**Hand-over after the truck maker's visit**

They build a small four-wheel-drive model truck and want a mini steering servo with a built-in servo saver. Their drivers strip gears when a front wheel hits a kerb. Volume is 200,000 a year. Cost aim: €4.50 ex works, lead included.

**Fixed by the truck**
- The body has no ears and drops into a 28.4 × 13.6 mm clamp pocket. Nothing may stand more than 50 mm above its floor.
- The output is on the pocket's centre line, 6.9 mm from the end with the lead slot (8 mm wide, up to 11 mm above the floor).
- The link's cup opens upward and takes a 4.8 mm ball, 13.5 mm from the output axis and 30.7 mm above the floor.
- Supply is 4.8 to 6 V, 2 A at most, through a three-pin JR header with 0.64 mm square pins at 2.54 mm.
- Pulses of 1 to 2 ms mean ±45°. Some radios send 0.5 to 2.5 ms, to be followed in proportion.

**Performance**
- At 6 V: 0.23 N m at stall, which is 17 N at the link, and 60° in 0.10 s. At 4.8 V: 13 N.
- 5 N at the link, lasting.
- Play at the arm: 3° in all.
- Mass: 20 g at most.
- The saver holds full motor torque, starts to give way by 0.3 N m and recentres itself, for 50,000 knocks.
- A wheel jammed for half a minute must not burn the motor.
- Dust and splashes from wet grass; no diving.

**Our means:** an assembly hall and a toolroom. Within reach are die casters, spring makers, board assemblers, press shops, gear hobbers, plastics and metal-powder moulders, turning shops and motor makers.

**Design reasoning**

Heights are from the case's floor; x runs from its middle toward the motor.

**1. Two load cases**
Stall is 0.23 N m, or 0.23 / 0.0135 = 17 N at the ball. The second case is a blow at the wheel, limited by the saver (decision 7) to about 0.39 N m, or 29 N, until its travel ends.

**2. A motor that only just fits**
The cost aim points to a brushed 12 × 10 × 15 mm motor rather than a coreless one: 26,000 rpm at 6 V, 1.4 mN m and 1.2 A at stall. With 65% efficiency, torque asks for a ratio of at least 0.23 / (0.0014 × 0.65) = 253. Speed, 100 rpm, allows at most 260. I take 253.

Laid along the case beside a 10 mm potentiometer, the motor needs 15 + 0.7 boss + 1.2 pinion + 10 = 26.9 mm. There are 26.2 mm between 1 mm walls, and it would need a crown wheel. It stands upright instead, with the potentiometer beside it under the output.

**3. Four stages in an 11.4 mm wide room**
Three equal stages of 6.3:1 from 8-tooth pinions need 51-tooth wheels, 15 mm across even at module 0.3. Four stages fit: 8:33, 9:34, 8:35 and 7:26, the last at module 0.4. The largest wheels are just under 11 mm across. They clear the cover's side walls by 0.2 mm, and the output wheel clears its corner posts by 0.1 mm.

The output is at x −7.3 and the middle pin at −0.7. The motor (5.45) and second pin (5.75) then fall almost on one line. So the second pin stands on a hood over the motor pinion, 0.45 mm clear and open toward the first gear.

**4. Plastic teeth first, steel after**
The last mesh carries 0.23 / 0.0052 = 44 N at stall. With a form factor of 0.4, its wheel sees 44 / (2.5 × 0.4 × 0.4) = 110 MPa, and acetal breaks near 65. The third mesh gives about 90 MPa. The second, third and output gears are therefore stainless 420 at 48 HRC. The first gear's pinion sees about 20 MPa at stall and 33 MPa in a blow, so acetal is used there; its fatigue over 50,000 knocks has to be worked out.

The steel gears are metal injection moulded. Their pinions rise straight from the wheel's face, so a hob has no run-out, and the output gear has a blind flatted socket.

The pinions have a 25° pressure angle and positive shift, which thickens their small teeth. Backlash lets each mesh run from 0.06 mm under its centre distance to 0.11 mm over.

**5. Holding the output at both ends**
The mesh pushes with 44 / cos 25° = 49 N. The lower bearing takes (49 × 2.5 + 17 × 2.7) / 3.05 = 55 N at stall and 93 N in a blow. The potentiometer's plastic shaft cannot take this.

A cradle therefore rises from the deck into a groove under the output wheel and holds a 3 mm spigot. Its wall is 1.4 mm, on an 8.4 mm plinth with three buttresses, and it is open where the middle pin's wheels pass.

Above, a 5 × 7 × 2 mm sintered bronze bush sees less than 5 MPa at stall. A ball bearing would cost more for nothing needed here.

**6. Knowing the angle**
A potentiometer costs less than a magnet and sensor chip. Its 220° track covers the ±90° that the widest pulses ask for. A rib on the cradle stops the wheel at ±96°.

Its slit 1.5 mm shaft springs into a socket in the output gear, moulded 0.03 mm under size. Each 0.01 mm of play at that flat would cost about 1°.

**7. Giving way, and coming back**
A torsion spring preloaded to 0.23 N m already puts 32 × 230 / (π × 1.2³) = 1,360 MPa into 1.2 mm wire, leaving little for travel. A V-cam, pressed shut by a coil spring, fits on the shaft and recentres itself.

- The spring has 0.85 mm wire, 5.7 mm outside, six active coils and 7.8 N/mm. Compressed from 14.5 to 9.6 mm, it gives 38 N.
- The 45° flanks lift the arm about 4.2 mm per radian, so 38 × 4.2 = 160 N mm, or 0.16 N m, without friction. Flank and guide friction should bring release to 0.24 to 0.28 N m. A spring 0.4 mm shorter when free could let go at 0.22 N m, under the motor's 0.23.
- After 30° and 1.9 mm of lift, the arm's sleeve meets the screw's head. The spring is then at 53 N and the torque is near 0.28 × 53 / 38 = 0.39 N m.
- The screw's 11.5 mm shoulder seats on the steel shaft, so lengths set the preload and no plastic is clamped.

**8. A ball that hangs**
The upward cup asks for a ball below the arm. That puts the push only 2.7 mm above the bush's middle. The 3 mm neck sees about 22 MPa at stall. A blow makes that 22 × 29 / 17 = 38 MPa. Arm and cam hub are glass-filled nylon; that they last the knocks isn't shown and needs an endurance test.

**9. Three case parts round one deck**
Both pins, the cradle, the motor and the potentiometer locate in one moulding, so one mould sets the gear centres at the deck; the top cover has to match them above. Top and bottom covers open both sides of the deck. Four 1.4 × 22 mm screws run from the floor into the top cover.

The middle case is polyarylamide with 50% glass, which breaks near 280 MPa. A blow that drives the output into a stop puts nearly 190 MPa on the cradle, and PBT-GF30 breaks near 130. Common nylon would swell with damp and spread the gear centres; polyarylamide swells by an estimated 0.3%, or 0.02 mm in 6.6 mm.

It breaks at a stretch near 2%, though. The tightest bore of a press fit, 0.04 mm under its 1.2 mm pin, would stretch by 0.04 / 1.2 = 3%. The pins' bores are therefore 0.02 mm over size, and the pins are glued. The tightest bore is then 0.01 mm under its 1 mm pin, a stretch of 1%.

**10. Board and lead**
The board lies under the motor, soldered straight to the motor's tags and the potentiometer's legs, so the lead's wires are the only ones inside. Three ribs and the bottom cover's ledges hold it. Three 1.2 mm wires rise from it and leave 7.1 mm above the floor, through a TPU relief moulded onto them. The JR plug is bought.

**Making, at 200,000 a year**
- Polyarylamide with 50% glass, injection moulded: middle case.
- PBT-GF30, injection moulded: top cover, bottom cover. The walls of all three case parts have 0.6° of draft.
- PA6-GF30, injection moulded: cam hub and arm, the arm with two slides round its ball.
- Acetal, injection moulded: first gear, gated in a shallow well under its hub.
- Stainless 420, metal injection moulded and hardened: three gears. The output gear is tapped before hardening.
- TPU, moulded onto the lead: strain relief.
- Coiled music wire, ends ground, nickel plated, sorted to 38.2 ± 1.5 N at 9.6 mm: spring.
- FR4, etched and reflowed: board.
- Bought: motor, brass pinion, potentiometer, pins, bush, screws, lead with plug.

**Putting it together**
1. Press the pinion onto the motor. Glue motor and potentiometer into the middle case from below.
2. Solder the lead to the board. Slide in relief and board; solder tags and legs from the open side.
3. Glue both pins into the middle case, and let the glue set in a jig that sits in the cradle's bore and holds them upright and at their gear centres, as the loosest bore would let a pin set 0.03 mm off. Centre the potentiometer.
4. Stack the first, second, third and output gears, greased.
5. Press the bush into the top cover. Fit both covers and the four screws.
6. Press on the cam hub at neutral and grease the cam. Add arm, spring and screw.

For service, one screw frees the saver's arm and spring, and four open the gears. The output gear lifts off with the top cover until the cam hub is pulled. A new motor means unsoldering the board and breaking the glue.

**Check against the truck maker's list**
- Pocket: met, 28.2 × 13.4 mm at the lower seam, in 28.4 × 13.6 mm. Draft leaves 0.33 mm a side at the roof, so the clamp should bear low.
- Height: met, 44.6 mm over the screw, of 50 mm.
- Output, ball, lead slot and plug: met. Output 14.2 − 7.3 = 6.9 mm from the pocket's end; 4.8 mm ball at 13.5 and 30.7 mm; relief 6.6 mm wide and up to 9.3 mm high in the 8 × 11 mm slot; sockets for 0.64 mm pins at 2.54 mm. A cup reaching more than 2.7 mm below the ball's centre can rub on the roof's bulge.
- Supply: met at stall with this motor, which draws 1.2 A. A sudden reversal at full speed can briefly draw nearly 2 × 1.2 = 2.4 A, over the 2 A allowed. The firmware therefore brakes the motor before reversing it, which slows reversals a little; to be tested. The faster winding needed for the 60° raises both currents.
- Pulse range: met by the mechanism, ±90° inside stops at ±96°. Hitting a stop at stall stresses the cradle to an estimated 110 MPa, and a blow that drives it there to nearly 190 MPa. The middle case's polyarylamide breaks near 280 MPa; to be tested.
- 0.23 N m and 17 N: to be tested. The calculation has no margin; if it falls short, the new winding must give more torque too.
- 13 N at 4.8 V: 0.23 × 4.8 / 6 / 0.0135 = 13.6 N; to be tested.
- 60° in 0.10 s: missed with this motor; to be tested with a faster one. The motor's free speed gives 60 / 616 = 0.097 s, which leaves little for friction. Friction and the run-up from rest will take more, so the motor needs a faster winding at the same stall torque, to be worked out within the 1.8 A that the board's H-bridge bears.
- 5 N lasting: a third of stall gives 5.7 N; heating to be tested with the faster winding, which draws more for the same torque.
- Play: estimated 2.5° with every journal pushed across, and up to 0.3° more when damp swells the middle case; to be tested. It needs gear seats within 0.05 mm, so core pins are corrected after the first shots.
- Mass: the parts add up to nearly 20 g with the lead, and the middle case's polyarylamide, about 7% heavier than PBT, takes another 0.2 g. There is hardly any margin, if any; to be weighed. Any excess must come off the steel wheels.
- Saver holds full torque: to be tested. Compressed by 4.9 mm instead of 4.5, the spring lifts the low end from 0.22 to 0.22 × 4.9 / 4.5 = 0.24 N m. That is only 4% over stall, and springs commonly scatter by 5% or more, so they are sorted to within 1.5 N. The weakest then holds 0.24 × 36.7 / 38.2 = 0.23 N m, with no margin. Lengths 0.1 mm off cost another 0.8 N, and it slips below stall. So preload, sorting and cam friction must be worked out anew.
- Gives way by 0.3 N m: to be tested. With a greased cam, the strongest spring needs 0.28 × 39.7 / 38.2 = 0.29 N m. A dry cam may need 0.39, so it depends on its grease. If that doesn't outlast splashes and knocks, the hub needs a self-lubricating plastic.
- Recentring: to be tested.
- 50,000 knocks: to be tested. The wire reaches about 1,330 MPa at full lift, with little margin; its fatigue between 38 and 53 N has to be worked out. A blow beyond 30° goes into the gears and turns the motor back. This stays open: the truck maker must say how hard a kerb hits, so that teeth and cradle can be calculated for it.
- Jammed wheel: to be tested. It relies on firmware cutting the drive to a third after 2 s.
- Dust and splashes: to be tested. The lower seam overlaps, the upper one has only short lips, and neither has a gasket. Nor has the output shaft a seal. If water gets in, the seams need gaskets and the shaft a seal.
- €4.50: not costed; quotes are needed before release. Brushed motor, potentiometer, bronze bush and moulded gears serve it. Polyarylamide costs more than PBT; at 2.9 g for the middle case, each euro more per kilo adds 0.3 cents.

The motor in the ten decisions and in the model below still has the old winding, and this holds up the release, as do the saver's preload, the unknown kerb load and the quotes. The braking is firmware and can follow, before the first delivery.

design.py (build123d, millimetres) builds the pieces and their assembly, and ends with product, the parts list, where each made piece names the folder of its shop programs. Its other words: bodies: what moves as one, the first standing still; joins: how the copies of a body hold; joints: a tree, each at 0 in the pose drawn; stops: copies that meet at the end of a range; couples: gears, screws, belts and cables; followers: pushed along until they touch; springs: their two ends; cables: drawn only; order: each copy with the way it comes from, and how far; show: about six seconds of the product at work; stands: false if it is held, hung or bolted down; mounted: what a wall, door or bench holds; part_of: the larger machine; yearly: how many are made in a year; spec: the ratings, loads, sizes and flows of such a product; turn: leaves its place by turning; drives: what moves each axis; tools: tool points with their payload; tolerances: datums, sizes and fits that matter, by piece. Part 1 of 2:

FILE: design.py
"""Mini RC car steering servo with a V-cam saver: 6 V, 0.23 N m at stall, 0.10 s for 60 degrees, 253:1 in four spur stages."""

import math

from build123d import *


# The servo's own frame: z along the output from the bottom face, x along the case with the lead at -x.

# ---- Case
CASE_L, CASE_W, CASE_H = 28.2, 13.4, 28.0  # widest at the lower seam
CORNER_R, EDGE_R, RIM_R = 0.7, 0.5, 0.25
LOWER_SEAM, UPPER_SEAM, SEAM_BREAK = 5.7, 18.4, 0.12
DRAFT = 0.6
WALL, ROOF = 1.0, 0.8  # side walls of the lower two parts; floor and top cover
LAP_T, LAP_H, LAP_PLAY = 0.5, 0.6, 0.1  # lap joint at the lower seam
LIP_T, LIP_H, LIP_L, LIP_PLAY = 0.9, 1.6, 5.0, 0.02  # lips that centre the top cover before it meets the pins; its wall gives if they come out tight
RIB_T, RIB_H = 0.8, 5.0  # pocket ribs of motor and potentiometer
LEAD_IN, INSIDE_R = 0.3, 0.2
SCREW_X, SCREW_Y = 12.4, 4.9
SCREW_D, SCREW_L, SCREW_PITCH = 1.4, 22.0, 0.45
SCREW_HEAD_D, SCREW_HEAD_H, SCREW_CROSS = 2.4, 0.8, 1.6
SCREW_CLEAR, SCREW_PILOT = 1.6, 1.15
PILOT_DEPTHS = (8.0, 8.0, 4.9, 4.9)  # the tall posts are cored to near the roof
POST_R, TOP_POST_R = 1.55, 1.4  # corner posts round the screws
RECESS_R, RECESS_DEPTH = 1.7, 0.8
DIMPLE_D, DIMPLE_DEPTH, GATE_D, GATE_Z = 2.3, 0.25, 0.9, 0.08
STEP_X, PLATEAU_Z, PLATEAU_W = 0.2, 26.0, 11.0
PLATEAU_END, PLATEAU_SLANT = 11.5, 28
SHOULDER_X, SHOULDER_SLOPE = 3.0, 11.5
BULGE_R = 4.5
COLLAR_D, COLLAR_H = 9.2, 1.4
PIP_D, MAIN_PIP_H, SIDE_PIP_H = 2.8, 1.1, 0.8  # bosses over the gear pins
DECK_T = 0.8
DECK_Z = UPPER_SEAM - DECK_T
ROOF_Z = CASE_H - ROOF

# ---- Gear train: (module, teeth of the pinion, teeth of the wheel) from the motor on
# A brass pinion drives an acetal gear; the three slow gears are hardened steel, and their teeth bear more than twice the stall torque.
STAGES = [(0.3, 8, 33), (0.3, 9, 34), (0.3, 8, 35), (0.4, 7, 26)]
PRESSURE_ANGLE = 25
SHIFTS = [0.4, 0.7, 0.45, 0.5]  # thicken the pinions' teeth and thin the wheels'
PINION_TIPS, WHEEL_TIPS = [1.25, 1.47, 1.28, 1.28], [0.75, 0.55, 0.75, 0.65]  # addenda, in modules
BACKLASH, TIP_ROOM = 0.18, 0.25  # in modules: every mesh runs from 0.06 under its centre distance to 0.11 over it
CENTRES = [module * (small + large) / 2 for module, small, large in STAGES]
RATIOS = [large / small for _, small, large in STAGES]
OUTPUT_X = -7.3
MAIN_PIN_X = OUTPUT_X + CENTRES[3]
SIDE_PIN_X = MAIN_PIN_X + CENTRES[2]
MOTOR_X = MAIN_PIN_X + CENTRES[0]
MAIN_PIN_D, MAIN_PIN_L, MAIN_PIN_Z = 1.2, 10.5, 18.05
SIDE_PIN_D, SIDE_PIN_L, SIDE_PIN_Z = 1.0, 5.5, 20.55
PIN_PLAY, END_PLAY, PIN_ROOM = 0.04, 0.25, 0.15  # of the gears on their pins, and over the pins' ends
DECK_FIT, COVER_FIT = 0.02, 0.02  # the pins are glued into the deck, whose plastic a press fit could crack, and slip into the cover
PIN_BAND, PILOT_BAND, SEAT_POSITION, HEIGHT_BAND = [-0.03, 0.035], [-0.03, 0.05], 0.05, 0.05  # tolerances of the train's bores, seats and thrust faces
FACES = [0.8, 1.2, 1.1, 2.5]  # widths of the four wheels
GEAR_GAP, DECK_GAP = 0.4, 0.3  # between wheels that overlap; under the first and the second wheel
GEAR1_Z, GEAR2_Z = UPPER_SEAM + DECK_GAP, 21.15
GEAR3_Z = GEAR2_Z + FACES[1] + GEAR_GAP
OUTPUT_Z = GEAR3_Z + FACES[2] + GEAR_GAP
GEAR2_TOP, GEAR3_TOP = 24.6, 26.85
GEAR1_HUB_D, GEAR1_HUB_H = 4.2, GEAR2_Z - GEAR_GAP - GEAR1_Z
SEAT_D, SEAT_Z = 2.6, 19.7  # boss of the main pin, inside the first gear's hub
SIDE_SEAT_D, SIDE_SEAT_Z = 2.4, 21.75  # boss of the side pin, inside the second gear
GATE_WELL_D, WEB_D, WEB_HUB_D, WEB_SINK = 4.8, 7.6, 3.8, 0.4  # hollows under the gears, which keep the gates' marks below the faces
HOOD_D, HOOD_X, HOOD_ROOF_Z, HOOD_DRAFT = 5.8, 4.65, 20.15, 3  # bridge over the motor pinion
PINION_Z, PINION_L, PINION_GRIP = 18.5, 1.2, 0.02  # pressed flush with the shaft's end, 0.45 under the hood

# ---- Output
JOURNAL_D, JOURNAL_PLAY = 5.0, 0.04
BUSH_D, BUSH_L, BUSH_Z, BUSH_GRIP = 7.0, 2.0, 27.0, 0.02  # captive between the collar's lip and the wheel
SPLINE_TEETH, SPLINE_D, SPLINE_ROOT, SPLINE_GRIP, SPLINE_TOP = 20, 4.8, 4.2, 0.02, 31.6
SPIGOT_D, SPIGOT_PLAY, GROOVE_D, GROOVE_H = 3.0, 0.04, 6.2, 1.4  # lower journal, inside a groove under the wheel
CRADLE_FOOT_D, CRADLE_TOP_D, CRADLE_CUT_R, BUTTRESS_T = 8.4, 5.9, 5.55, 1.2  # its bearing on the deck, open where the wheels pass
CRADLE_TOP = OUTPUT_Z + GROOVE_H
PLINTH_H = OUTPUT_Z - DECK_GAP - UPPER_SEAM  # the cradle's foot and its buttresses rise to just under the wheel
STOP_R, STOP_HALF, STOP_AT, STOP_PLAY = 3.75, 18, 96, 0.15  # a rib behind the cradle runs in a wider part of the groove
STEER = 90  # the controller's range, inside the stops

# ---- Saver
HUB_Z, HUB_D, FLANGE_D, FLANGE_H = 29.7, 8.9, 9.3, 2.0
CAM_APEX, CAM_ANGLE, CREST_R, VEE_R = 37.6, 45, 2.0, 1.8
LOBE_Z = 33.5
WELL_D, WELL_Z = 7.35, 32.4  # well of the hub
CUP_D, CUP_Z, POCKET_D, POCKET_Z = 7.2, 32.65, 5.85, 33.5  # spring cup of the arm
ARM_TOP, ARM_REACH, BEAM_H, BEAM_ROOT_W = 38.9, 13.5, 3.4, 5.5
BOSS_D, BOSS_Z, NECK_D, NECK_R = 4.8, 33.9, 3.0, 0.8
BALL_D, BALL_Z, BALL_FLAT = 4.8, 30.7, 0.25  # 4.8 mm ball of the usual model-car link cup
TROUGH_W, TROUGH_L = 2.0, 5.8  # pocket under the beam
TROUGH_H, BOSS_CORE_D, BOSS_CORE_H, BALL_CORE_D = 2.0, 2.0, 3.6, 1.3  # coring of beam, boss and ball
SPRING_D, SPRING_WIRE, SPRING_TOP = 5.7, 0.85, 43.1  # a 0.8 wire would take a set at this force
# 7.8 N/mm, 38.2 N fitted, sorted to within 1.5 N: under a push at the ball the cam lets go just above stall torque, 0.24 to 0.28 N m at a friction of 0.15 to 0.2
SPRING_COILS, SPRING_FREE = 6, 14.5
SPRING_L = SPRING_TOP - POCKET_Z
SAVER_TURN, SAVER_LIFT = 30, 1.9  # then the arm's sleeve meets the screw's head, 0.9 before the spring, whose ends are ground, is solid
SLEEVE_D, SLEEVE_PLAY, SLEEVE_TOP = 3.85, 0.1, SPRING_TOP - SAVER_LIFT  # it rides on the screw's shoulder, inside the spring
SAVER_SCREW_D, SAVER_SCREW_L, SAVER_PITCH = 1.6, 14.0, 0.35
SHANK_D, SHANK_L = 2.0, SPRING_TOP - SPLINE_TOP  # the screw's shoulder seats on the steel shaft and so sets the preload
SAVER_HEAD_D, SAVER_RIM_H = 6.0, 0.8
SAVER_HEAD_H, SAVER_CROSS = 1.5, 2.8
SAVER_CLEAR, TAP_DEPTH, DRILL_DEPTH, TAP_SINK = 2.2, 3.2, 4.0, 0.05

# ---- Motor, potentiometer and board
MOTOR_D, MOTOR_W, MOTOR_L, MOTOR_SHAFT_D = 12.0, 10.0, 15.0, 1.0
MOTOR_BOSS_D, MOTOR_BOSS_H, MOTOR_FRONT_T, MOTOR_CAP_T, ROTOR_FLOAT = 4.0, 0.7, 1.0, 1.5, 0.15
ARMATURE_D, ARMATURE_L, ARMATURE_SLOT, AIR_GAP, COMMUTATOR_D = 7.2, 8.0, 0.9, 0.25, 2.2
TAG_Y, TAG_W, TAG_T, TAG_L = 3.6, 0.9, 0.3, 1.5
POT_W, POT_L, POT_H, POT_R = 8.4, 10.0, 4.0, 1.2
# The potentiometer's long plastic shaft gives sideways (25 N/mm), so that the cradle alone bears the output; its slit end springs into the socket.
POT_BUSH_D, POT_SHAFT_D, POT_FLAT, POT_KEY_L, POT_SLIT, KEY_GRIP = 4.0, 1.5, 0.35, 2.2, 0.25, 0.03
KEY_BAND = [-0.035, 0.025]  # tolerance of the socket, round and across its flat, so that it grips the shaft
POT_LEG_X, POT_LEG_Y, POT_LEG_PITCH, POT_LEG_D, POT_LEG_L = -2.0, -1.2, 1.6, 0.5, 12.5
WIPER_D, WIPER_T, WIPER_Z = 6.0, 1.2, -3.0
MOTOR_RIBS_X, POT_RIBS_X = (-2.2, 2.2), (-1.6, 2.6)
POCKET_PLAY, PILOT_PLAY = 0.08, 0.03  # each side between the ribs, where the glue goes; across the bosses that locate
BOARD_L, BOARD_W, BOARD_T, BOARD_NOTCH_R = 25.4, 10.8, 0.8, 1.8
BOARD_GAP, BOARD_PLAY = 0.25, 0.15  # the board stands off the motor on three rests, and the bottom cover's ledges shut it in
BOARD_Z = DECK_Z - MOTOR_L - BOARD_GAP - BOARD_T
LEDGE_Z = BOARD_Z - BOARD_PLAY
REST_T, REST_LAP = 1.0, 0.75
LEAD_PAD_X, LEAD_PAD_PITCH = -9.2, 1.7
LEAD_HOLE, POT_HOLE, TAG_HOLE, BOSS_HOLE = 0.8, 0.75, 1.1, 4.3

# ---- Lead, strain relief and plug
WIRE_D, LEAD_Z = 1.2, 7.1
NOTCH_W, NOTCH_H, NOTCH_R, NOTCH_DRAFT = 4.8, 2.8, 0.8, 3
RELIEF_W, RELIEF_H, RELIEF_PROUD = 6.6, 4.4, 1.3
RELIEF_FLANGE, RELIEF_SQUEEZE = 0.6, 0.12  # moulded onto the lead; the flange behind the wall takes a pull
PLUG_L, PLUG_W, PLUG_T, PLUG_PITCH = 14.0, 7.9, 2.6, 2.54  # JR servo plug, for 0.64 mm square pins
PLUG_GRIP_L, PLUG_GRIP_W, PLUG_CHAMFER, PLUG_NOSE = 5.3, 8.3, 0.4, 1.0
WINDOW_Z, WINDOW_L, WINDOW_W, WINDOW_SINK, LATCH_L, LATCH_W = 6.0, 5.0, 2.1, 0.25, 2.8, 1.6
MOUTH_W, THROAT_W = 1.7, 0.9
CONTACT_W, CONTACT_PIN, BARREL_Z, BARREL_L = 1.6, 0.64, 1.0, 3.0

UP = (Align.CENTER, Align.CENTER, Align.MIN)
SCREWS = [(sx * SCREW_X, sy * SCREW_Y) for sx in (-1, 1) for sy in (-1, 1)]


def tan(angle):
    return math.tan(math.radians(angle))


def level(z):
    return Plane.XY.offset(z)


def lean(z):
    """How far the draft has drawn the case's walls in at a height."""
    return abs(z - LOWER_SEAM) * tan(DRAFT)


def case_outline(z, inset=0.0):
    inset += lean(z)
    with BuildSketch(level(z)) as outline:
        RectangleRounded(CASE_L - 2 * inset, CASE_W - 2 * inset, max(CORNER_R - inset, 0.3))
    return outline.sketch


def corner_pads(radius):
    """Four pads that reach from the corners to a radius round each screw."""
    side = 8.0
    with BuildSketch() as pads:
        with GridLocations(2 * (SCREW_X - radius) + side, 2 * (SCREW_Y - radius) + side, 2, 2):
            RectangleRounded(side, side, radius)
    return pads.sketch


def room_outline(z, wall, post_r):
    """The inside of a case part, between its walls and corner posts."""
    inset = wall + lean(z)
    with BuildSketch(level(z)) as outline:
        Rectangle(CASE_L - 2 * inset, CASE_W - 2 * inset)
        add(corner_pads(post_r), mode=Mode.SUBTRACT)
        fillet([v for v in outline.vertices() if abs(v.X) > CASE_L / 2 - inset - 0.01 or abs(v.Y) > CASE_W / 2 - inset - 0.01], 0.25)
    return outline.sketch


def drafted(sketch, amount, angle=DRAFT, end_r=0.0):
    """A prism along z whose sides lean in from its sketch, with its far edges rounded by end_r."""
    start = Plane((0, 0, sketch.bounding_box().min.Z), z_dir=(0, 0, math.copysign(1, amount)))
    with BuildPart() as prism:
        extrude(sketch, amount=abs(amount), dir=start.z_dir)
        if angle:
            draft([f for f in prism.faces() if abs(f.normal_at().Z) < 0.5], start, angle)
        if end_r:
            fillet(prism.edges().group_by(Axis.Z)[-1 if amount > 0 else 0], end_r)
    return prism.part


def turned(points, x=0.0, y=0.0):
    """A solid of revolution about an upright axis, from (radius, z) points; a third number rounds that corner."""
    with BuildPart() as body:
        with BuildSketch(Plane.XZ) as profile:
            Polygon(*[p[:2] for p in points], align=None)
            for r, z, corner in (p for p in points if len(p) == 3 and p[2]):
                fillet(profile.vertices().sort_by_distance((r, z, 0))[0], corner)
        revolve(axis=Axis.Z)
    return body.part.moved(Location((x, y, 0)))


def seat(d, mouth, floor, x=0.0, y=0.0, taper=0.0, lead_in=LEAD_IN, corner=0.0):
    """A blind bore with a lead-in at its mouth; d holds at the floor."""
    way = math.copysign(1, floor - mouth)
    r = d / 2 + abs(floor - mouth) * tan(taper)
    return turned([(0, mouth), (r + lead_in, mouth), (r, mouth + way * lead_in), (d / 2, floor, corner), (0, floor)], x, y)


def notch_outline(x, below=0.0):
    """The lead's notch in the end wall, open toward the bottom cover."""
    half, top = NOTCH_W / 2, LOWER_SEAM + NOTCH_H
    foot = half + (NOTCH_H + below) * tan(NOTCH_DRAFT)
    with BuildSketch(Plane.YZ.offset(x)) as outline:
        Polygon((-foot, LOWER_SEAM - below), (foot, LOWER_SEAM - below), (half, top), (-half, top), align=None)
        fillet(outline.vertices().group_by(Axis.Y)[-1], NOTCH_R)
    return outline.sketch


def make_bottom_cover():
    lap_z = LOWER_SEAM - LAP_H - 0.1
    with BuildPart() as cover:
        add(drafted(case_outline(LOWER_SEAM), -LOWER_SEAM))
        fillet(cover.edges().group_by(Axis.Z)[0], EDGE_R)
        extrude(corner_pads(RECESS_R), amount=RECESS_DEPTH, mode=Mode.SUBTRACT)
        add(drafted(case_outline(LOWER_SEAM, LAP_T), lap_z - LOWER_SEAM), mode=Mode.SUBTRACT)
        add(drafted(room_outline(lap_z, WALL, POST_R), LEDGE_Z - lap_z, end_r=INSIDE_R / 2), mode=Mode.SUBTRACT)
        # The ledges over the screw recesses keep the board on its rests
        add(drafted(room_outline(LEDGE_Z, WALL + 0.2, RECESS_R + ROOF - 0.2), ROOF - LEDGE_Z, end_r=INSIDE_R), mode=Mode.SUBTRACT)
        for x, y in SCREWS:
            add(seat(SCREW_CLEAR, lap_z, RECESS_DEPTH, x, y, DRAFT, 0.1), mode=Mode.SUBTRACT)
        # The gate's dimple, with a pad behind it that keeps the floor even
        with Locations((0, 0, ROOF)):
            Cone(DIMPLE_D / 2 + 0.8, DIMPLE_D / 2, DIMPLE_DEPTH, align=UP)
        add(turned([(0, 0), (DIMPLE_D / 2, 0), (DIMPLE_D / 2 - 0.3, DIMPLE_DEPTH), (GATE_D / 2 + 0.05, DIMPLE_DEPTH), (GATE_D / 2, GATE_Z), (0, GATE_Z)]), mode=Mode.SUBTRACT)
    return cover.part


def pocket_ribs():
    """Ribs under the deck that key the motor's can and the potentiometer's body."""
    pot_back, pot_front = OUTPUT_X - POT_W / 2, OUTPUT_X - POT_W / 2 + POT_L
    motor_back, motor_front = MOTOR_X - MOTOR_D / 2, MOTOR_X + MOTOR_D / 2
    end, side = CASE_L / 2 - WALL / 2, CASE_W / 2 - WALL / 2
    with BuildSketch(level(DECK_Z)) as ribs:
        with Locations(((pot_front + motor_back) / 2, 0)):
            Rectangle(motor_back - pot_front - 2 * POCKET_PLAY, 2 * side)
        for x, half in [(MOTOR_X + x, MOTOR_W / 2) for x in MOTOR_RIBS_X] + [(OUTPUT_X + x, POT_W / 2) for x in POT_RIBS_X]:
            with Locations((x, (side + half + POCKET_PLAY) / 2), (x, -(side + half + POCKET_PLAY) / 2)):
                Rectangle(RIB_T, side - half - POCKET_PLAY)
        for near, far in ((motor_front + POCKET_PLAY, end), (pot_back - POCKET_PLAY, -end)):
            with Locations(((near + far) / 2, 0)):
                Rectangle(abs(far - near), RIB_T)
    return ribs.sketch


def board_rests():
    """Three ribs down the walls, whose ends reach into the bottom cover and seat the board."""
    board_top, lap_z = BOARD_Z + BOARD_T, LOWER_SEAM - LAP_H
    end, side = CASE_L / 2 - WALL / 2, CASE_W / 2 - WALL / 2
    near_x, near_y = BOARD_L / 2 - REST_LAP - 0.25, BOARD_W / 2 - REST_LAP
    with BuildSketch(level(DECK_Z)) as roots:
        with Locations((OUTPUT_X + POT_RIBS_X[0], 0)):
            with GridLocations(1, side + near_y, 1, 2):
                Rectangle(REST_T, side - near_y)
        with Locations(((end + near_x) / 2, 0)):
            Rectangle(end - near_x, REST_T)
    with BuildPart() as rests:
        for root in roots.sketch.faces():
            add(drafted(root, board_top - DECK_Z))
        # Below the lap they clear the bottom cover's wall
        with BuildSketch(level(lap_z)):
            Rectangle(CASE_L, CASE_W)
            Rectangle(CASE_L - 2 * (WALL + LAP_PLAY), CASE_W - 2 * (WALL + LAP_PLAY), mode=Mode.SUBTRACT)
        extrude(amount=-lap_z, mode=Mode.SUBTRACT)
    return rests.part


def behind_hood_face():
    """All that lies on the first gear's side of the hood's open face."""
    knee, rise = HOOD_X + (HOOD_ROOF_Z - UPPER_SEAM) * tan(HOOD_DRAFT), 4.0
    with BuildPart() as space:
        with BuildSketch(Plane.XZ):
            Polygon((0, UPPER_SEAM), (HOOD_X, UPPER_SEAM), (knee, HOOD_ROOF_Z), (knee + rise * tan(DRAFT), HOOD_ROOF_Z + rise), (0, HOOD_ROOF_Z + rise), align=None)
        extrude(amount=HOOD_D, both=True)
    return space.part


def back_sector(radius, half_angle, z):
    """A sector about the origin, whose middle points along -x."""
    with BuildSketch(level(z)) as sector:
        with BuildLine():
            arc = CenterArc((0, 0), radius, 180 - half_angle, 2 * half_angle)
            Polyline(arc @ 1, (0, 0), arc @ 0)
        make_face()
    return sector.sketch


def wheel_way():
    """The room in which the wheels of the main pin go down past the cradle."""
    rise = CRADLE_TOP + 1 - UPPER_SEAM
    return turned([(0, UPPER_SEAM), (CRADLE_CUT_R, UPPER_SEAM), (CRADLE_CUT_R + rise * tan(HOOD_DRAFT), UPPER_SEAM + rise), (0, UPPER_SEAM + rise)], MAIN_PIN_X)


def cradle(lip_x, lip_y):
    """The output's lower bearing and thrust face on its plinth, with its stop rib and three buttresses that reach to the lips."""
    bore, back, shoulder = (SPIGOT_D + SPIGOT_PLAY) / 2, lip_x + OUTPUT_X, UPPER_SEAM + PLINTH_H
    with BuildPart() as body:
        add(turned([(0, UPPER_SEAM), (CRADLE_FOOT_D / 2, UPPER_SEAM), (CRADLE_FOOT_D / 2 - PLINTH_H * tan(DRAFT), shoulder),
                    (CRADLE_TOP_D / 2 + (CRADLE_TOP - shoulder) * tan(DRAFT), shoulder, INSIDE_R), (CRADLE_TOP_D / 2, CRADLE_TOP), (0, CRADLE_TOP)], OUTPUT_X))
        add(Pos(OUTPUT_X, 0) * drafted(back_sector(STOP_R, STOP_HALF, CRADLE_TOP - STOP_PLAY), UPPER_SEAM - CRADLE_TOP + STOP_PLAY, -DRAFT))
        for x, length, width in ((OUTPUT_X, BUTTRESS_T, 2 * lip_y), (OUTPUT_X - back / 2, back, BUTTRESS_T)):
            with BuildSketch(level(UPPER_SEAM)):
                with Locations((x, 0)):
                    Rectangle(length, width)
            extrude(amount=PLINTH_H, taper=1)
        add(turned([(0, UPPER_SEAM), ((POT_BUSH_D + PILOT_PLAY) / 2, UPPER_SEAM), (bore, OUTPUT_Z), (bore, CRADLE_TOP - 0.1), (bore + 0.1, CRADLE_TOP), (0, CRADLE_TOP)], OUTPUT_X), mode=Mode.SUBTRACT)
        add(wheel_way(), mode=Mode.SUBTRACT)
    return body.part


def make_middle_case():
    lap_z, hood_top = LOWER_SEAM - LAP_H, GEAR2_Z - DECK_GAP
    lip_x, lip_y = (size / 2 - lean(UPPER_SEAM) - ROOF - LIP_PLAY - LIP_T / 2 for size in (CASE_L, CASE_W))
    with BuildPart() as hood:
        with Locations((MOTOR_X, 0, UPPER_SEAM)):
            Cone(HOOD_D / 2, HOOD_D / 2 - 0.05, hood_top - UPPER_SEAM, align=UP)
        with Locations((SIDE_PIN_X, 0, hood_top)):
            Cone(SIDE_SEAT_D / 2, SIDE_SEAT_D / 2 - 0.03, SIDE_SEAT_Z - hood_top, align=UP)
        add(behind_hood_face(), mode=Mode.SUBTRACT)
    with BuildPart() as case:
        add(drafted(case_outline(LOWER_SEAM), UPPER_SEAM - LOWER_SEAM))
        chamfer(case.edges().group_by(Axis.Z)[0] + case.edges().group_by(Axis.Z)[-1], SEAM_BREAK)
        add(drafted(case_outline(LOWER_SEAM, LAP_T + LAP_PLAY), -LAP_H, 3))
        add(drafted(room_outline(lap_z, WALL + 0.05, POST_R), DECK_Z - lap_z, end_r=INSIDE_R), mode=Mode.SUBTRACT)
        for rib in pocket_ribs().faces():
            add(drafted(rib, -RIB_H))
        add(board_rests())
        extrude(notch_outline(-CASE_L / 2 - 1, 2 * LAP_H), amount=WALL + 1.5, mode=Mode.SUBTRACT)
        # Lips for the top cover, broken where the first gear passes; their upper halves are its lead-in
        with BuildSketch(level(UPPER_SEAM), mode=Mode.PRIVATE) as lips:
            with GridLocations(2 * (SCREW_X - TOP_POST_R - 0.5) - LIP_L, 2 * lip_y, 2, 2):
                RectangleRounded(LIP_L, LIP_T, 0.4)
            with GridLocations(2 * lip_x, 1, 2, 1):
                RectangleRounded(LIP_T, LIP_L, 0.4)
        for lip in lips.sketch.faces():
            pilot = drafted(lip, LIP_H / 2, 1)
            add([pilot, drafted(pilot.faces().sort_by(Axis.Z)[-1], LIP_H / 2, 20)])
        add(hood.part)
        add(cradle(lip_x, lip_y))
        add(turned([(0, UPPER_SEAM), (SEAT_D / 2 + INSIDE_R, UPPER_SEAM), (SEAT_D / 2, UPPER_SEAM + INSIDE_R), (SEAT_D / 2 - 0.05, SEAT_Z), (0, SEAT_Z)], MAIN_PIN_X))
        add(seat(MAIN_PIN_D + DECK_FIT, SEAT_Z, MAIN_PIN_Z, MAIN_PIN_X), mode=Mode.SUBTRACT)
        add(seat(SIDE_PIN_D + DECK_FIT, SIDE_SEAT_Z, SIDE_PIN_Z, SIDE_PIN_X), mode=Mode.SUBTRACT)
        add(seat(MOTOR_BOSS_D + PILOT_PLAY, DECK_Z, HOOD_ROOF_Z, MOTOR_X), mode=Mode.SUBTRACT)
        add(seat(POT_BUSH_D + PILOT_PLAY, DECK_Z, UPPER_SEAM, OUTPUT_X), mode=Mode.SUBTRACT)
        # Each screw hole is formed by two core pins that meet halfway
        for x, y in SCREWS:
            for mouth in (lap_z, UPPER_SEAM):
                add(seat(SCREW_CLEAR, mouth, (lap_z + UPPER_SEAM) / 2, x, y, DRAFT, 0.1), mode=Mode.SUBTRACT)
    return case.part


def cover_form(wall):
    """The top cover's stepped outside, or with a wall the room under it."""
    far, top, plateau = CASE_L, CASE_H - wall, PLATEAU_Z - wall
    step, knee = STEP_X - wall, SHOULDER_X - wall * tan(SHOULDER_SLOPE / 2)
    end, drop = PLATEAU_END - wall * tan(45 - PLATEAU_SLANT / 2), 3.0
    prism = drafted(room_outline(UPPER_SEAM, wall, TOP_POST_R) if wall else case_outline(UPPER_SEAM), top - UPPER_SEAM)
    with BuildPart() as platform:
        with BuildSketch(level(plateau - drop)):
            with Locations((step - 1, 0)):
                Rectangle(far, PLATEAU_W - 2 * wall + 2 * drop * tan(3), align=(Align.MIN, Align.CENTER))
        extrude(amount=drop, taper=3)
        split(bisect_by=Plane((end, 0, plateau), z_dir=(1, 0, tan(PLATEAU_SLANT))), keep=Keep.BOTTOM)
        add(prism, mode=Mode.INTERSECT)
    with BuildPart() as form:
        add(prism)
        with BuildSketch(Plane.XZ):
            Polygon((step, plateau), (knee, plateau), (far, plateau - (far - knee) * tan(SHOULDER_SLOPE)), (far, top + 1), (step - 0.1, top + 1), align=None)
        extrude(amount=CASE_W, both=True, mode=Mode.SUBTRACT)
        if not wall:
            fillet(form.edges().filter_by(Axis.Y).filter_by_position(Axis.X, step - 0.2, step).sort_by(Axis.Z)[-1], CORNER_R)
            rim = [e for e in form.edges() if e.bounding_box().min.Z > UPPER_SEAM + 4 and (abs(e.center().Y) > CASE_W / 2 - CORNER_R or abs(e.center().X) > CASE_L / 2 - CORNER_R)]
            fillet(rim, RIM_R)
        add(platform.part)
        add(turned([(0, plateau - 1), (BULGE_R - wall + 0.08, plateau - 1), (BULGE_R - wall, top, 0 if wall else EDGE_R), (0, top)], MAIN_PIN_X))
    return form.part


def make_top_cover():
    main_top, side_top = GEAR3_TOP + END_PLAY, GEAR2_TOP + END_PLAY
    with BuildPart() as cover:
        add(cover_form(0))
        add(cover_form(ROOF), mode=Mode.SUBTRACT)
        with Locations((OUTPUT_X, 0, CASE_H)):
            Cone(COLLAR_D / 2 + 0.05, COLLAR_D / 2, COLLAR_H, align=UP)
        for x, z, height in ((MAIN_PIN_X, CASE_H, MAIN_PIP_H), (SIDE_PIN_X, PLATEAU_Z, SIDE_PIP_H)):
            add(turned([(0, z), (PIP_D / 2, z), (PIP_D / 2 - 0.2, z + height, EDGE_R), (0, z + height)], x))
        for x, low, high in ((MAIN_PIN_X, main_top, ROOF_Z), (SIDE_PIN_X, side_top, PLATEAU_Z - ROOF)):
            with Locations((x, 0, low)):
                Cone(SEAT_D / 2 - 0.05, SEAT_D / 2, high - low, align=UP)
        add(seat(MAIN_PIN_D + COVER_FIT, main_top, MAIN_PIN_Z + MAIN_PIN_L + PIN_ROOM, MAIN_PIN_X), mode=Mode.SUBTRACT)
        add(seat(SIDE_PIN_D + COVER_FIT, side_top, SIDE_PIN_Z + SIDE_PIN_L + PIN_ROOM, SIDE_PIN_X), mode=Mode.SUBTRACT)
        add(seat(BUSH_D - BUSH_GRIP, ROOF_Z, BUSH_Z + BUSH_L, OUTPUT_X), mode=Mode.SUBTRACT)
        with Locations((OUTPUT_X, 0, ROOF_Z)):
            Cylinder(JOURNAL_D / 2 + 0.25, ROOF + COLLAR_H, align=UP, mode=Mode.SUBTRACT)
        for (x, y), depth in zip(SCREWS, PILOT_DEPTHS):
            add(seat(SCREW_PILOT, UPPER_SEAM, UPPER_SEAM + depth, x, y), mode=Mode.SUBTRACT)
    return cover.part


def toothed(module, teeth, shift, addendum, dedendum, phase, z):
    """An involute outline with round roots; a tooth points along phase."""
    alpha = math.radians(PRESSURE_ANGLE)
    pitch_r, step = module * teeth / 2, 360 / teeth
    base_r, tip_r, root_r = pitch_r * math.cos(alpha), pitch_r + module * addendum, pitch_r - module * dedendum
    thickness = math.pi / 2 + 2 * shift * math.tan(alpha) - BACKLASH / 2

    def half_angle(r):
        roll = math.acos(min(base_r / r, 1))
        return math.degrees(thickness / teeth + math.tan(alpha) - alpha - math.tan(roll) + roll)

    def at(r, angle):
        return r * math.cos(math.radians(angle)), r * math.sin(math.radians(angle))

    foot_r = root_r + 0.2 * module
    radii = [foot_r + (tip_r - foot_r) * k / 6 for k in range(7)]
    with BuildSketch(level(z)) as outline:
        with BuildLine():
            for a in (phase + k * step for k in range(teeth)):
                rising, falling = [at(r, a - half_angle(r)) for r in radii], [at(r, a + half_angle(r)) for r in reversed(radii)]
                Spline(*rising)
                ThreePointArc(rising[-1], at(tip_r, a), falling[0])
                Spline(*falling)
                ThreePointArc(falling[-1], at(root_r, a + step / 2), at(foot_r, a + step - half_angle(foot_r)))
        make_face()
    return outline.sketch


def pinion(stage, toward, low, high):
    """A stage's pinion, with a tooth toward its wheel; the teeth's upper ends are chamfered, to lead that wheel in."""
    module, teeth, _ = STAGES[stage]
    tip = module * (teeth / 2 + PINION_TIPS[stage])
    with BuildPart() as body:
        extrude(toothed(module, teeth, SHIFTS[stage], PINION_TIPS[stage], WHEEL_TIPS[stage] + TIP_ROOM, toward, low), amount=high - low)
        add(turned([(tip - LEAD_IN, high), (tip + LEAD_IN, high - LEAD_IN), (tip + LEAD_IN, high)]), mode=Mode.SUBTRACT)
    return body.part


def wheel(stage, toward):
    """A stage's wheel, with a gap toward its pinion."""
    module, _, teeth = STAGES[stage]
    return toothed(module, teeth, -SHIFTS[stage], WHEEL_TIPS[stage], PINION_TIPS[stage] + TIP_ROOM, toward + 180 / teeth, 0.0)


def flatted(d, flat, z, play=0.0):
    """The section of a shaft's end with one flat."""
    with BuildSketch(level(z)) as outline:
        Circle((d + play) / 2)
        with Locations(((d + play) / 2 - flat, 0)):
            Rectangle(d, 2 * d, align=(Align.MIN, Align.CENTER), mode=Mode.SUBTRACT)
    return outline.sketch


def web_hollow():
    """The ring that is sunk into the underside of a steel wheel."""
    outer, inner = WEB_D / 2, WEB_HUB_D / 2
    return turned([(inner, 0), (outer, 0), (outer - 0.1, WEB_SINK, INSIDE_R), (inner + 0.1, WEB_SINK, INSIDE_R)])


def make_motor_pinion():
    with BuildPart() as gear:
        add(pinion(0, 180, 0, PINION_L))
        add(seat(MOTOR_SHAFT_D - PINION_GRIP, 0, PINION_L, lead_in=0.1), mode=Mode.SUBTRACT)
    return gear.part


def make_first_gear():
    height, hub_r, thrust = GEAR3_Z - GEAR1_Z, GEAR1_HUB_D / 2, SEAT_Z - GEAR1_Z
    with BuildPart() as gear:
        extrude(wheel(0, 0), amount=FACES[0])
        add(turned([(0, FACES[0]), (hub_r + 1.0, FACES[0]), (hub_r + 0.1, FACES[0] + 0.7, INSIDE_R), (hub_r, GEAR1_HUB_H, INSIDE_R), (0, GEAR1_HUB_H)]))
        add(pinion(1, 0, GEAR1_HUB_H, height))
        add(seat(GATE_WELL_D, 0, WEB_SINK, taper=10, lead_in=0.05, corner=INSIDE_R / 2), mode=Mode.SUBTRACT)
        add(seat(SEAT_D + 0.3, WEB_SINK, thrust, taper=3, lead_in=0.05, corner=INSIDE_R), mode=Mode.SUBTRACT)
        add(seat(MAIN_PIN_D + PIN_PLAY, thrust, height), mode=Mode.SUBTRACT)
    return gear.part


def make_second_gear():
    height, thrust = GEAR2_TOP - GEAR2_Z, SIDE_SEAT_Z - GEAR2_Z
    with BuildPart() as gear:
        extrude(wheel(1, 180), amount=FACES[1])
        add(pinion(2, 180, FACES[1], height))
        add(web_hollow(), mode=Mode.SUBTRACT)
        add(seat(SIDE_SEAT_D + 0.3, 0, thrust, taper=3, lead_in=0.05, corner=INSIDE_R / 2), mode=Mode.SUBTRACT)
        add(seat(SIDE_PIN_D + PIN_PLAY, thrust, height), mode=Mode.SUBTRACT)
    return gear.part


def make_third_gear():
    height = GEAR3_TOP - GEAR3_Z
    with BuildPart() as gear:
        extrude(wheel(2, 0), amount=FACES[2])
        add(pinion(3, 180, FACES[2], height))
        add(web_hollow(), mode=Mode.SUBTRACT)
        add(seat(MAIN_PIN_D + PIN_PLAY, 0, height), mode=Mode.SUBTRACT)
    return gear.part


def spline_outline(z, play=0.0):
    """The output's serration, with flat crests and roots."""
    step = 360 / SPLINE_TEETH
    corners = [(SPLINE_ROOT, -0.38), (SPLINE_D, -0.12), (SPLINE_D, 0.12), (SPLINE_ROOT, 0.38)]
    with BuildSketch(level(z)) as outline:
        Polygon(*[Vector((d + play) / 2, 0).rotate(Axis.Z, (k + part) * step) for k in range(SPLINE_TEETH) for d, part in corners], align=None)
    return outline.sketch


def output_blank():
    """The output gear as it is sintered, before its screw's hole is drilled and tapped."""
    shoulder, top = HUB_Z - 0.1 - OUTPUT_Z, SPLINE_TOP - OUTPUT_Z
    with BuildPart() as gear:
        extrude(wheel(3, 0), amount=FACES[3])
        # The groove for the cradle; the ends of its wider part are the stops
        with BuildSketch():
            Circle(GROOVE_D / 2)
            add(back_sector(STOP_R + STOP_PLAY, STOP_AT + STOP_HALF, 0))
            Circle(SPIGOT_D / 2, mode=Mode.SUBTRACT)
        extrude(amount=GROOVE_H, mode=Mode.SUBTRACT)
        add(turned([(SPIGOT_D / 2 - LEAD_IN, 0), (SPIGOT_D / 2, 0), (SPIGOT_D / 2, LEAD_IN)]), mode=Mode.SUBTRACT)
        journal = (JOURNAL_D - JOURNAL_PLAY) / 2
        add(turned([(0, FACES[3]), (journal, FACES[3]), (journal, shoulder - 0.15), (journal - 0.05, shoulder), (0, shoulder)]))
        extrude(spline_outline(shoulder), amount=top - shoulder)
        add(turned([(SPLINE_ROOT / 2 - 0.1, top), (SPLINE_D / 2 + 0.1, top - LEAD_IN), (SPLINE_D / 2 + 0.1, top)]), mode=Mode.SUBTRACT)
        extrude(flatted(POT_SHAFT_D, POT_FLAT, 0, -KEY_GRIP), amount=POT_KEY_L, mode=Mode.SUBTRACT)
        Cone(POT_SHAFT_D / 2 + LEAD_IN, POT_SHAFT_D / 2 - POT_FLAT - 0.05, LEAD_IN + POT_FLAT, align=UP, mode=Mode.SUBTRACT)
    return gear.part


def make_output_gear():
    top, core = SPLINE_TOP - OUTPUT_Z, (SAVER_SCREW_D - SAVER_PITCH) / 2
    with BuildPart() as gear:
        add(output_blank())
        add(seat(SAVER_SCREW_D, top, top - TAP_DEPTH, lead_in=TAP_SINK), mode=Mode.SUBTRACT)
        add(turned([(0, top), (core, top), (core, top - DRILL_DEPTH), (0, top - DRILL_DEPTH - core * tan(31))]), mode=Mode.SUBTRACT)
    return gear.part


def make_output_bush():
    with BuildPart() as bush:
        Cylinder(BUSH_D / 2, BUSH_L, align=UP)
        Cylinder(JOURNAL_D / 2, BUSH_L, align=UP, mode=Mode.SUBTRACT)
        chamfer(bush.edges().filter_by(GeomType.CIRCLE), 0.2)
    return bush.part


def cam_wedge(radius, base):
    """The V of the cam, with a rounded crest, for a piece whose origin lies at the height base."""
    half, apex = HUB_D, CAM_APEX - base
    with BuildPart() as wedge:
        with BuildSketch(Plane.XZ) as vee:
            Polygon((-half, apex - half * tan(CAM_ANGLE)), (half, apex - half * tan(CAM_ANGLE)), (0, apex), align=None)
            fillet(vee.vertices().sort_by(Axis.Y)[-1], radius)
        extrude(amount=half, both=True)
    return wedge.part


def make_cam_hub():
    socket, well, apex = (z - HUB_Z for z in (SPLINE_TOP, WELL_Z, CAM_APEX))
    with BuildPart() as hub:
        with Locations((0, 0, FLANGE_H)):
            Cone(HUB_D / 2, HUB_D / 2 - (apex - FLANGE_H) * tan(DRAFT), apex - FLANGE_H, align=UP)
        add(cam_wedge(CREST_R, HUB_Z), mode=Mode.INTERSECT)
        Cone(FLANGE_D / 2, FLANGE_D / 2 - 0.03, FLANGE_H, align=UP)
        add(seat(WELL_D, apex, well, taper=DRAFT, corner=INSIDE_R), mode=Mode.SUBTRACT)
        extrude(spline_outline(0, -SPLINE_GRIP), amount=socket, mode=Mode.SUBTRACT)
        Cone(SPLINE_D / 2 + LEAD_IN, SPLINE_ROOT / 2 - 0.1, 0.5, align=UP, mode=Mode.SUBTRACT)
        add(seat(SAVER_CLEAR, socket, well, taper=DRAFT, lead_in=0.05), mode=Mode.SUBTRACT)
    return hub.part


def make_arm():
    """Its origin lies on the output's axis, in the top face."""
    lobe, cup, pocket, sleeve, boss, ball = (z - ARM_TOP for z in (LOBE_Z, CUP_Z, POCKET_Z, SLEEVE_TOP, BOSS_Z, BALL_Z))
    with BuildPart() as stud:
        add(turned([(0, 0), (BOSS_D / 2 + 0.03, 0), (BOSS_D / 2 - 0.03, boss, RIM_R), (NECK_D / 2, boss - 0.06, 2 * INSIDE_R), (NECK_D / 2, ball), (0, ball)]))
        with Locations((0, 0, ball)):
            Sphere(BALL_D / 2)
        fillet(stud.edges().filter_by(GeomType.CIRCLE).filter_by(lambda e: abs(e.radius - NECK_D / 2) < 0.01).group_by(Axis.Z)[0], NECK_R)
        split(bisect_by=level(ball - BALL_D / 2 + BALL_FLAT))
    with BuildPart() as arm:
        with Locations((0, 0, lobe)):
            Cone(HUB_D / 2, HUB_D / 2 - lobe * tan(DRAFT), -lobe, align=UP)
        add(cam_wedge(VEE_R, ARM_TOP), mode=Mode.SUBTRACT)
        add(turned([(0, 0), (CUP_D / 2 - cup * tan(DRAFT), 0), (CUP_D / 2, cup + LEAD_IN), (CUP_D / 2 - LEAD_IN, cup), (0, cup)]))
        with BuildSketch():
            Polygon((POCKET_D / 2, BEAM_ROOT_W / 2), (POCKET_D / 2, -BEAM_ROOT_W / 2), (ARM_REACH, 0.02 - BOSS_D / 2), (ARM_REACH, BOSS_D / 2 - 0.02), align=None)
        extrude(amount=-BEAM_H, taper=DRAFT)
        add(Pos(ARM_REACH, 0) * Rot(0, 0, 90) * stud.part)
        add(seat(POCKET_D, 0, pocket, taper=DRAFT, lead_in=0.1, corner=INSIDE_R / 2), mode=Mode.SUBTRACT)
        # The sleeve guides the arm on the screw, and ends its lift
        tip = SLEEVE_D / 2 - (sleeve - pocket) * tan(DRAFT)
        add(turned([(0, pocket), (SLEEVE_D / 2, pocket), (tip, sleeve, INSIDE_R / 2), (0, sleeve)]))
        add(seat(SHANK_D + SLEEVE_PLAY, cup, sleeve, taper=DRAFT, lead_in=0.1), mode=Mode.SUBTRACT)
        with BuildSketch(level(-BEAM_H), mode=Mode.PRIVATE) as trough:
            with Locations(((HUB_D / 2 + ARM_REACH - BOSS_D / 2) / 2, 0)):
                RectangleRounded(TROUGH_L, TROUGH_W, EDGE_R)
        add(drafted(trough.sketch, TROUGH_H, 2, INSIDE_R), mode=Mode.SUBTRACT)
        add(seat(BOSS_CORE_D, 0, -BOSS_CORE_H, ARM_REACH, taper=DRAFT, lead_in=0.1, corner=INSIDE_R), mode=Mode.SUBTRACT)
        add(seat(BALL_CORE_D, -BOSS_CORE_H, ball - BALL_CORE_D / 2, ARM_REACH, taper=DRAFT, lead_in=0.05, corner=BALL_CORE_D / 3), mode=Mode.SUBTRACT)
    return arm.part


def make_saver_spring():
    with BuildPart() as spring:
        Cylinder(SPRING_D / 2, SPRING_L, align=UP)
        Cylinder(SPRING_D / 2 - SPRING_WIRE, SPRING_L, align=UP, mode=Mode.SUBTRACT)
    return spring.part


def cross_head_screw(d, length, head_d, rim_h, head_h, cross):
    with BuildPart() as screw:
        with BuildSketch(Plane.XZ):
            with BuildLine():
                Polyline((0, head_h), (0, -length), (0.3 * d, -length), (d / 2, 0.4 * d - length), (d / 2, 0), (head_d / 2, 0), (head_d / 2, rim_h))
                TangentArc((0, head_h), (head_d / 2, rim_h), tangent=(1, 0))
            make_face()
        revolve(axis=Axis.Z)
        for plane in (Plane.XZ, Plane.YZ):
            with BuildSketch(plane):
                Polygon((-cross / 2, head_h), (-cross / 8, head_h - 0.45 * cross), (cross / 8, head_h - 0.45 * cross), (cross / 2, head_h), align=None)
            extrude(amount=cross / 9, both=True, mode=Mode.SUBTRACT)
    return screw.part


def make_case_screw():
    return cross_head_screw(SCREW_D, SCREW_L, SCREW_HEAD_D, SCREW_HEAD_H / 2, SCREW_HEAD_H, SCREW_CROSS)


def make_saver_screw():
    with BuildPart() as screw:
        add(cross_head_screw(SAVER_SCREW_D, SAVER_SCREW_L, SAVER_HEAD_D, SAVER_RIM_H, SAVER_HEAD_H, SAVER_CROSS))
        with Locations((0, 0, -SHANK_L)):
            Cylinder(SHANK_D / 2, SHANK_L, align=UP)
    return screw.part


def gear_pin(d, length):
    with BuildPart() as pin:
        Cylinder(d / 2, length, align=UP)
        chamfer(pin.edges().filter_by(GeomType.CIRCLE), 0.12)
    return pin.part


def make_main_pin():
    return gear_pin(MAIN_PIN_D, MAIN_PIN_L)


def make_side_pin():
    return gear_pin(SIDE_PIN_D, SIDE_PIN_L)


def make_motor_can():
    """Can, magnets and end cap; the origin lies in the front face."""
    with BuildPart() as can:
        with BuildSketch():
            Circle(MOTOR_D / 2)
            Rectangle(MOTOR_D, MOTOR_W, mode=Mode.INTERSECT)
        extrude(amount=-MOTOR_L)
        chamfer(can.edges().group_by(Axis.Z)[-1], 0.3)
        with Locations((0, 0, -MOTOR_L - MOTOR_BOSS_H)):
            Cylinder(MOTOR_BOSS_D / 2, MOTOR_L + 2 * MOTOR_BOSS_H, align=UP)
            Cylinder(MOTOR_SHAFT_D / 2 + 0.02, MOTOR_L + 2 * MOTOR_BOSS_H, align=UP, mode=Mode.SUBTRACT)
        with Locations((0, 0, MOTOR_CAP_T - MOTOR_L)):
            Cylinder(ARMATURE_D / 2 + AIR_GAP, MOTOR_L - MOTOR_CAP_T - MOTOR_FRONT_T, align=UP, mode=Mode.SUBTRACT)
        with Locations((0, TAG_Y, -MOTOR_L - TAG_L), (0, -TAG_Y, -MOTOR_L - TAG_L)):
            Box(TAG_W, TAG_T, TAG_L, align=UP)
    return can.part


def make_motor_rotor():
    """Shaft, commutator and three-pole armature."""
    tail, nose = -MOTOR_L - MOTOR_BOSS_H / 2, PINION_Z + PINION_L - DECK_Z
    with BuildPart() as rotor:
        with BuildSketch(level(-2 * MOTOR_FRONT_T)):
            Circle(ARMATURE_D / 2)
            with PolarLocations(ARMATURE_D / 2, 3):
                Rectangle(ARMATURE_D / 2, ARMATURE_SLOT, mode=Mode.SUBTRACT)
        extrude(amount=-ARMATURE_L)
        with Locations((0, 0, MOTOR_CAP_T - MOTOR_L + ROTOR_FLOAT / 2)):
            Cylinder(COMMUTATOR_D / 2, MOTOR_L - MOTOR_CAP_T - MOTOR_FRONT_T - ROTOR_FLOAT, align=UP)
        with Locations((0, 0, tail)):
            Cylinder(MOTOR_SHAFT_D / 2, nose - tail, align=UP)
    return rotor.part


def make_potentiometer():
    """Body, bush and three long legs that go straight into the board; the origin lies on the shaft, in the front face."""
    with BuildPart() as pot:
        with BuildSketch():
            with Locations(((POT_L - POT_W) / 2, 0)):
                RectangleRounded(POT_L, POT_W, POT_R)
        extrude(amount=-POT_H)
        chamfer(pot.edges().group_by(Axis.Z)[-1], 0.3)
        Cylinder(POT_BUSH_D / 2, DECK_T - 0.1, align=UP)
        with Locations((0, 0, WIPER_Z - 0.05)):
            Cylinder(WIPER_D / 2 + 0.3, WIPER_T + 0.1, align=UP, mode=Mode.SUBTRACT)
            Cylinder(POT_SHAFT_D / 2 + 0.02, POT_H + DECK_T, align=UP, mode=Mode.SUBTRACT)
        with Locations(*[(x - OUTPUT_X, y, -POT_H - POT_LEG_L) for x, y in POT_PADS]):
            Cylinder(POT_LEG_D / 2, POT_LEG_L, align=UP)
    return pot.part


def make_potentiometer_shaft():
    """Wiper disc and flatted shaft, slit at its end."""
    key_z, top = OUTPUT_Z - DECK_Z - POT_FLAT, OUTPUT_Z + POT_KEY_L - PIN_ROOM - DECK_Z
    with BuildPart() as shaft:
        with Locations((0, 0, WIPER_Z)):
            Cylinder(WIPER_D / 2, WIPER_T, align=UP)
            Cylinder(POT_SHAFT_D / 2, key_z - WIPER_Z, align=UP)
        extrude(flatted(POT_SHAFT_D, POT_FLAT, key_z), amount=top - key_z)
        chamfer(shaft.edges().group_by(Axis.Z)[-1], 0.1)
        with Locations((-POT_FLAT / 2, 0, key_z)):
            Box(POT_SLIT, 2 * POT_SHAFT_D, top - key_z, align=UP, mode=Mode.SUBTRACT)
    return shaft.part


LEAD_PADS = [(LEAD_PAD_X, k * LEAD_PAD_PITCH) for k in (-1, 0, 1)]  # signal, supply, ground
POT_PADS = [(POT_LEG_X, POT_LEG_Y + k * POT_LEG_PITCH) for k in (-1, 0, 1)]  # 3.3 V, wiper, ground
TAG_PADS = [(MOTOR_X, k * TAG_Y) for k in (-1, 1)]


def board_outline():
    with BuildSketch() as outline:
        Rectangle(BOARD_L, BOARD_W)
        add(corner_pads(BOARD_NOTCH_R), mode=Mode.SUBTRACT)
        with Locations((MOTOR_X, 0)):
            Circle(BOSS_HOLE / 2, mode=Mode.SUBTRACT)
    return outline.sketch


def make_control_board():
    with BuildPart() as board:
        extrude(board_outline(), amount=BOARD_T)
        for pads, d in ((LEAD_PADS, LEAD_HOLE), (POT_PADS, POT_HOLE), (TAG_PADS, TAG_HOLE)):
            with Locations(*pads):
                Hole(d / 2)
    return board.part


def lead_slot():
    with BuildSketch() as slot:
        SlotOverall(3 * WIRE_D, WIRE_D)
    return slot.sketch


def make_strain_relief():
    """Its z runs outward along the lead from the case's end face; its x lies across the three wires."""
    neck = WALL + 0.1
    with BuildPart() as relief:
        for z, shrink in ((0, 0), (0.55 * RELIEF_PROUD, 0.6), (RELIEF_PROUD, 2.0)):
            with BuildSketch(level(z)):
                Ellipse((RELIEF_W - 0.8 * shrink) / 2, (RELIEF_H - shrink) / 2)
        loft()
        with BuildSketch():
            RectangleRounded(NOTCH_W + NOTCH_H * tan(NOTCH_DRAFT) + 2 * RELIEF_SQUEEZE, NOTCH_H + 2 * RELIEF_SQUEEZE, NOTCH_R - RELIEF_SQUEEZE)
        extrude(amount=-neck)
        with BuildSketch(level(-neck)):
            RectangleRounded(NOTCH_W + 2 * RELIEF_FLANGE, NOTCH_H + 2 * RELIEF_FLANGE, NOTCH_R)
        extrude(amount=-RELIEF_FLANGE)
        extrude(lead_slot(), amount=2 * neck, both=True, mode=Mode.SUBTRACT)
    return relief.part


WAYS = [k * PLUG_PITCH for k in (-1, 0, 1)]

def make_plug_housing():
    """Its z runs from the wire end to the mating face; the latch windows look along -x."""
    skin = (PLUG_T - CONTACT_W) / 2
    with BuildPart() as housing:
        Box(PLUG_T, PLUG_GRIP_W, PLUG_GRIP_L, align=UP)
        with BuildSketch(level(PLUG_GRIP_L)) as nose:
            Rectangle(PLUG_T, PLUG_W)
            chamfer(nose.vertices().group_by(Axis.X)[-1], PLUG_CHAMFER)
        extrude(amount=PLUG_L - PLUG_GRIP_L)
        for y in WAYS:
            with Locations((0, y, 0)):
                Box(CONTACT_W, CONTACT_W, PLUG_L - PLUG_NOSE, align=UP, mode=Mode.SUBTRACT)
                Box(THROAT_W, THROAT_W, PLUG_L, align=UP, mode=Mode.SUBTRACT)
            with BuildSketch(level(PLUG_L)):
                with Locations((0, y)):
                    Rectangle(MOUTH_W, MOUTH_W)
            extrude(amount=-0.6, taper=35, mode=Mode.SUBTRACT)
            with Locations(((skin - PLUG_T) / 2, y, WINDOW_Z)):
                Box(skin, WINDOW_W, WINDOW_L, align=UP, mode=Mode.SUBTRACT)
            with BuildSketch(Plane.XZ.offset(-y)):
                Polygon((-PLUG_T / 2, WINDOW_Z), (skin - PLUG_T / 2, WINDOW_Z), (skin + 0.35 - PLUG_T / 2, WINDOW_Z + LATCH_L), (0.35 - PLUG_T / 2, WINDOW_Z + LATCH_L), align=None)
            extrude(amount=LATCH_W / 2 - 0.1, both=True)
        with Locations((-PLUG_T / 2, 0, WINDOW_Z)):
            Box(2 * WINDOW_SINK, PLUG_GRIP_W, WINDOW_L, align=UP, mode=Mode.SUBTRACT)
    return housing.part


def make_plug_contact():
    """A crimp socket, in the housing's frame: barrel, waist and box."""
    box_z = WINDOW_Z + LATCH_L
    with BuildPart() as contact:
        with Locations((0, 0, box_z)):
            Box(CONTACT_W, CONTACT_W, PLUG_L - PLUG_NOSE - box_z, align=UP)
        with Locations((0, 0, box_z + 0.4)):
            Box(CONTACT_PIN, CONTACT_PIN, PLUG_L, align=UP, mode=Mode.SUBTRACT)
        with Locations((CONTACT_W / 4, 0, BARREL_L)):
            Box(CONTACT_W / 2, THROAT_W, box_z - BARREL_L, align=UP)
        with Locations((0, 0, BARREL_Z)):
            Cylinder(CONTACT_W / 2 - 0.03, BARREL_L, align=UP)
            Cylinder(WIRE_D / 2 + 0.02, BARREL_L / 2, align=UP, mode=Mode.SUBTRACT)
    return contact.part


LYING = Pos(0, 0, CASE_W / 2) * Rot(-90, 0, 0)
PLUG = Pos(-33.6, 11.2, 6.65) * Rot(0, 0, -6) * Rot(101, 0, 0) * Rot(0, 0, -19)
ALONG, BACK = [0, 1, 0], [0, -1, 0]
# The middle wire's way through the three loose turns of the lead, and the axis of these turns
COIL = [(-20.5, 4.3, 8.3), (-22.6, 1.3, 6.0), (-22.4, 1.2, 2.9), (-20.9, 3.1, 1.0), (-19.0, 8.1, 3.0), (-20.2, 9.1, 7.2), (-23.4, 6.4, 9.9),
        (-26.7, 3.5, 6.9), (-26.6, 4.5, 2.6), (-24.5, 8.2, 1.0), (-22.3, 12.2, 3.7), (-23.2, 12.7, 7.7), (-26.4, 10.7, 10.2), (-29.7, 7.7, 8.2),
        (-29.8, 7.0, 3.9), (-28.1, 9.3, 1.3), (-26.5, 14.0, 1.7), (-28.6, 16.6, 4.2), (-32.6, 13.9, 6.9)]
COIL_AXIS, TWIST_L, WIRE_BEND = Vector(-0.8, 0.6, -0.15), 11.0, 3 * WIRE_D


def place(x, z, y=0.0):
    return LYING * Pos(x, y, z)


def point(x, z, y=0.0):
    return list(place(x, z, y).position)


def lead_wire(k):
    """The way of one wire of the flat lead (-1 signal, 0 supply, 1 ground), from its hole in the board to its contact."""
    def ease(t):
        t = min(t, 1)
        return t * t * (3 - 2 * t)

    plug, (pad_x, pad_y), pitch = Plane(PLUG), LEAD_PADS[k + 1], WIRE_D + 0.02
    way = [(point(pad_x, BOARD_Z + BOARD_T, pad_y), ALONG), (point(pad_x, LEAD_Z - WIRE_BEND, pad_y), ALONG), (point(pad_x - WIRE_BEND, LEAD_Z, k * pitch), [-1, 0, 0])]
    middle = Edge.make_spline([point(-CASE_L / 2 - RELIEF_PROUD + 0.4, LEAD_Z), *COIL, plug.origin], tangents=[(-1, 0, 0), plug.z_dir], scale=False)

    def wire_at(u):
        tangent, first, last = middle.tangent_at(u), ease(u * middle.length / TWIST_L), ease((1 - u) * middle.length / TWIST_L)
        across = COIL_AXIS * first * last + Vector(0, 0, -1) * (1 - first) - plug.y_dir * (1 - last)
        return middle.position_at(u) + (across - tangent * across.dot(tangent)).normalized() * k * (pitch + (PLUG_PITCH - pitch) * (1 - last))

    for u in (step / 36 for step in range(37)):
        way.append((list(wire_at(u)), list((wire_at(min(u + 0.004, 1)) - wire_at(max(u - 0.004, 0))).normalized())))
    way.append((list(plug.from_local_coords((0, -k * PLUG_PITCH, BARREL_Z + BARREL_L / 2))), list(plug.z_dir)))
    return [["case", at, heading] for at, heading in way]


def bores(band, *places):
    return [{"at": [x, 0, z], "size": band, "position": SEAT_POSITION} for x, z in places]


def heights(*places):
    return [{"at": [x, 0, z], "place": HEIGHT_BAND} for x, z in places]
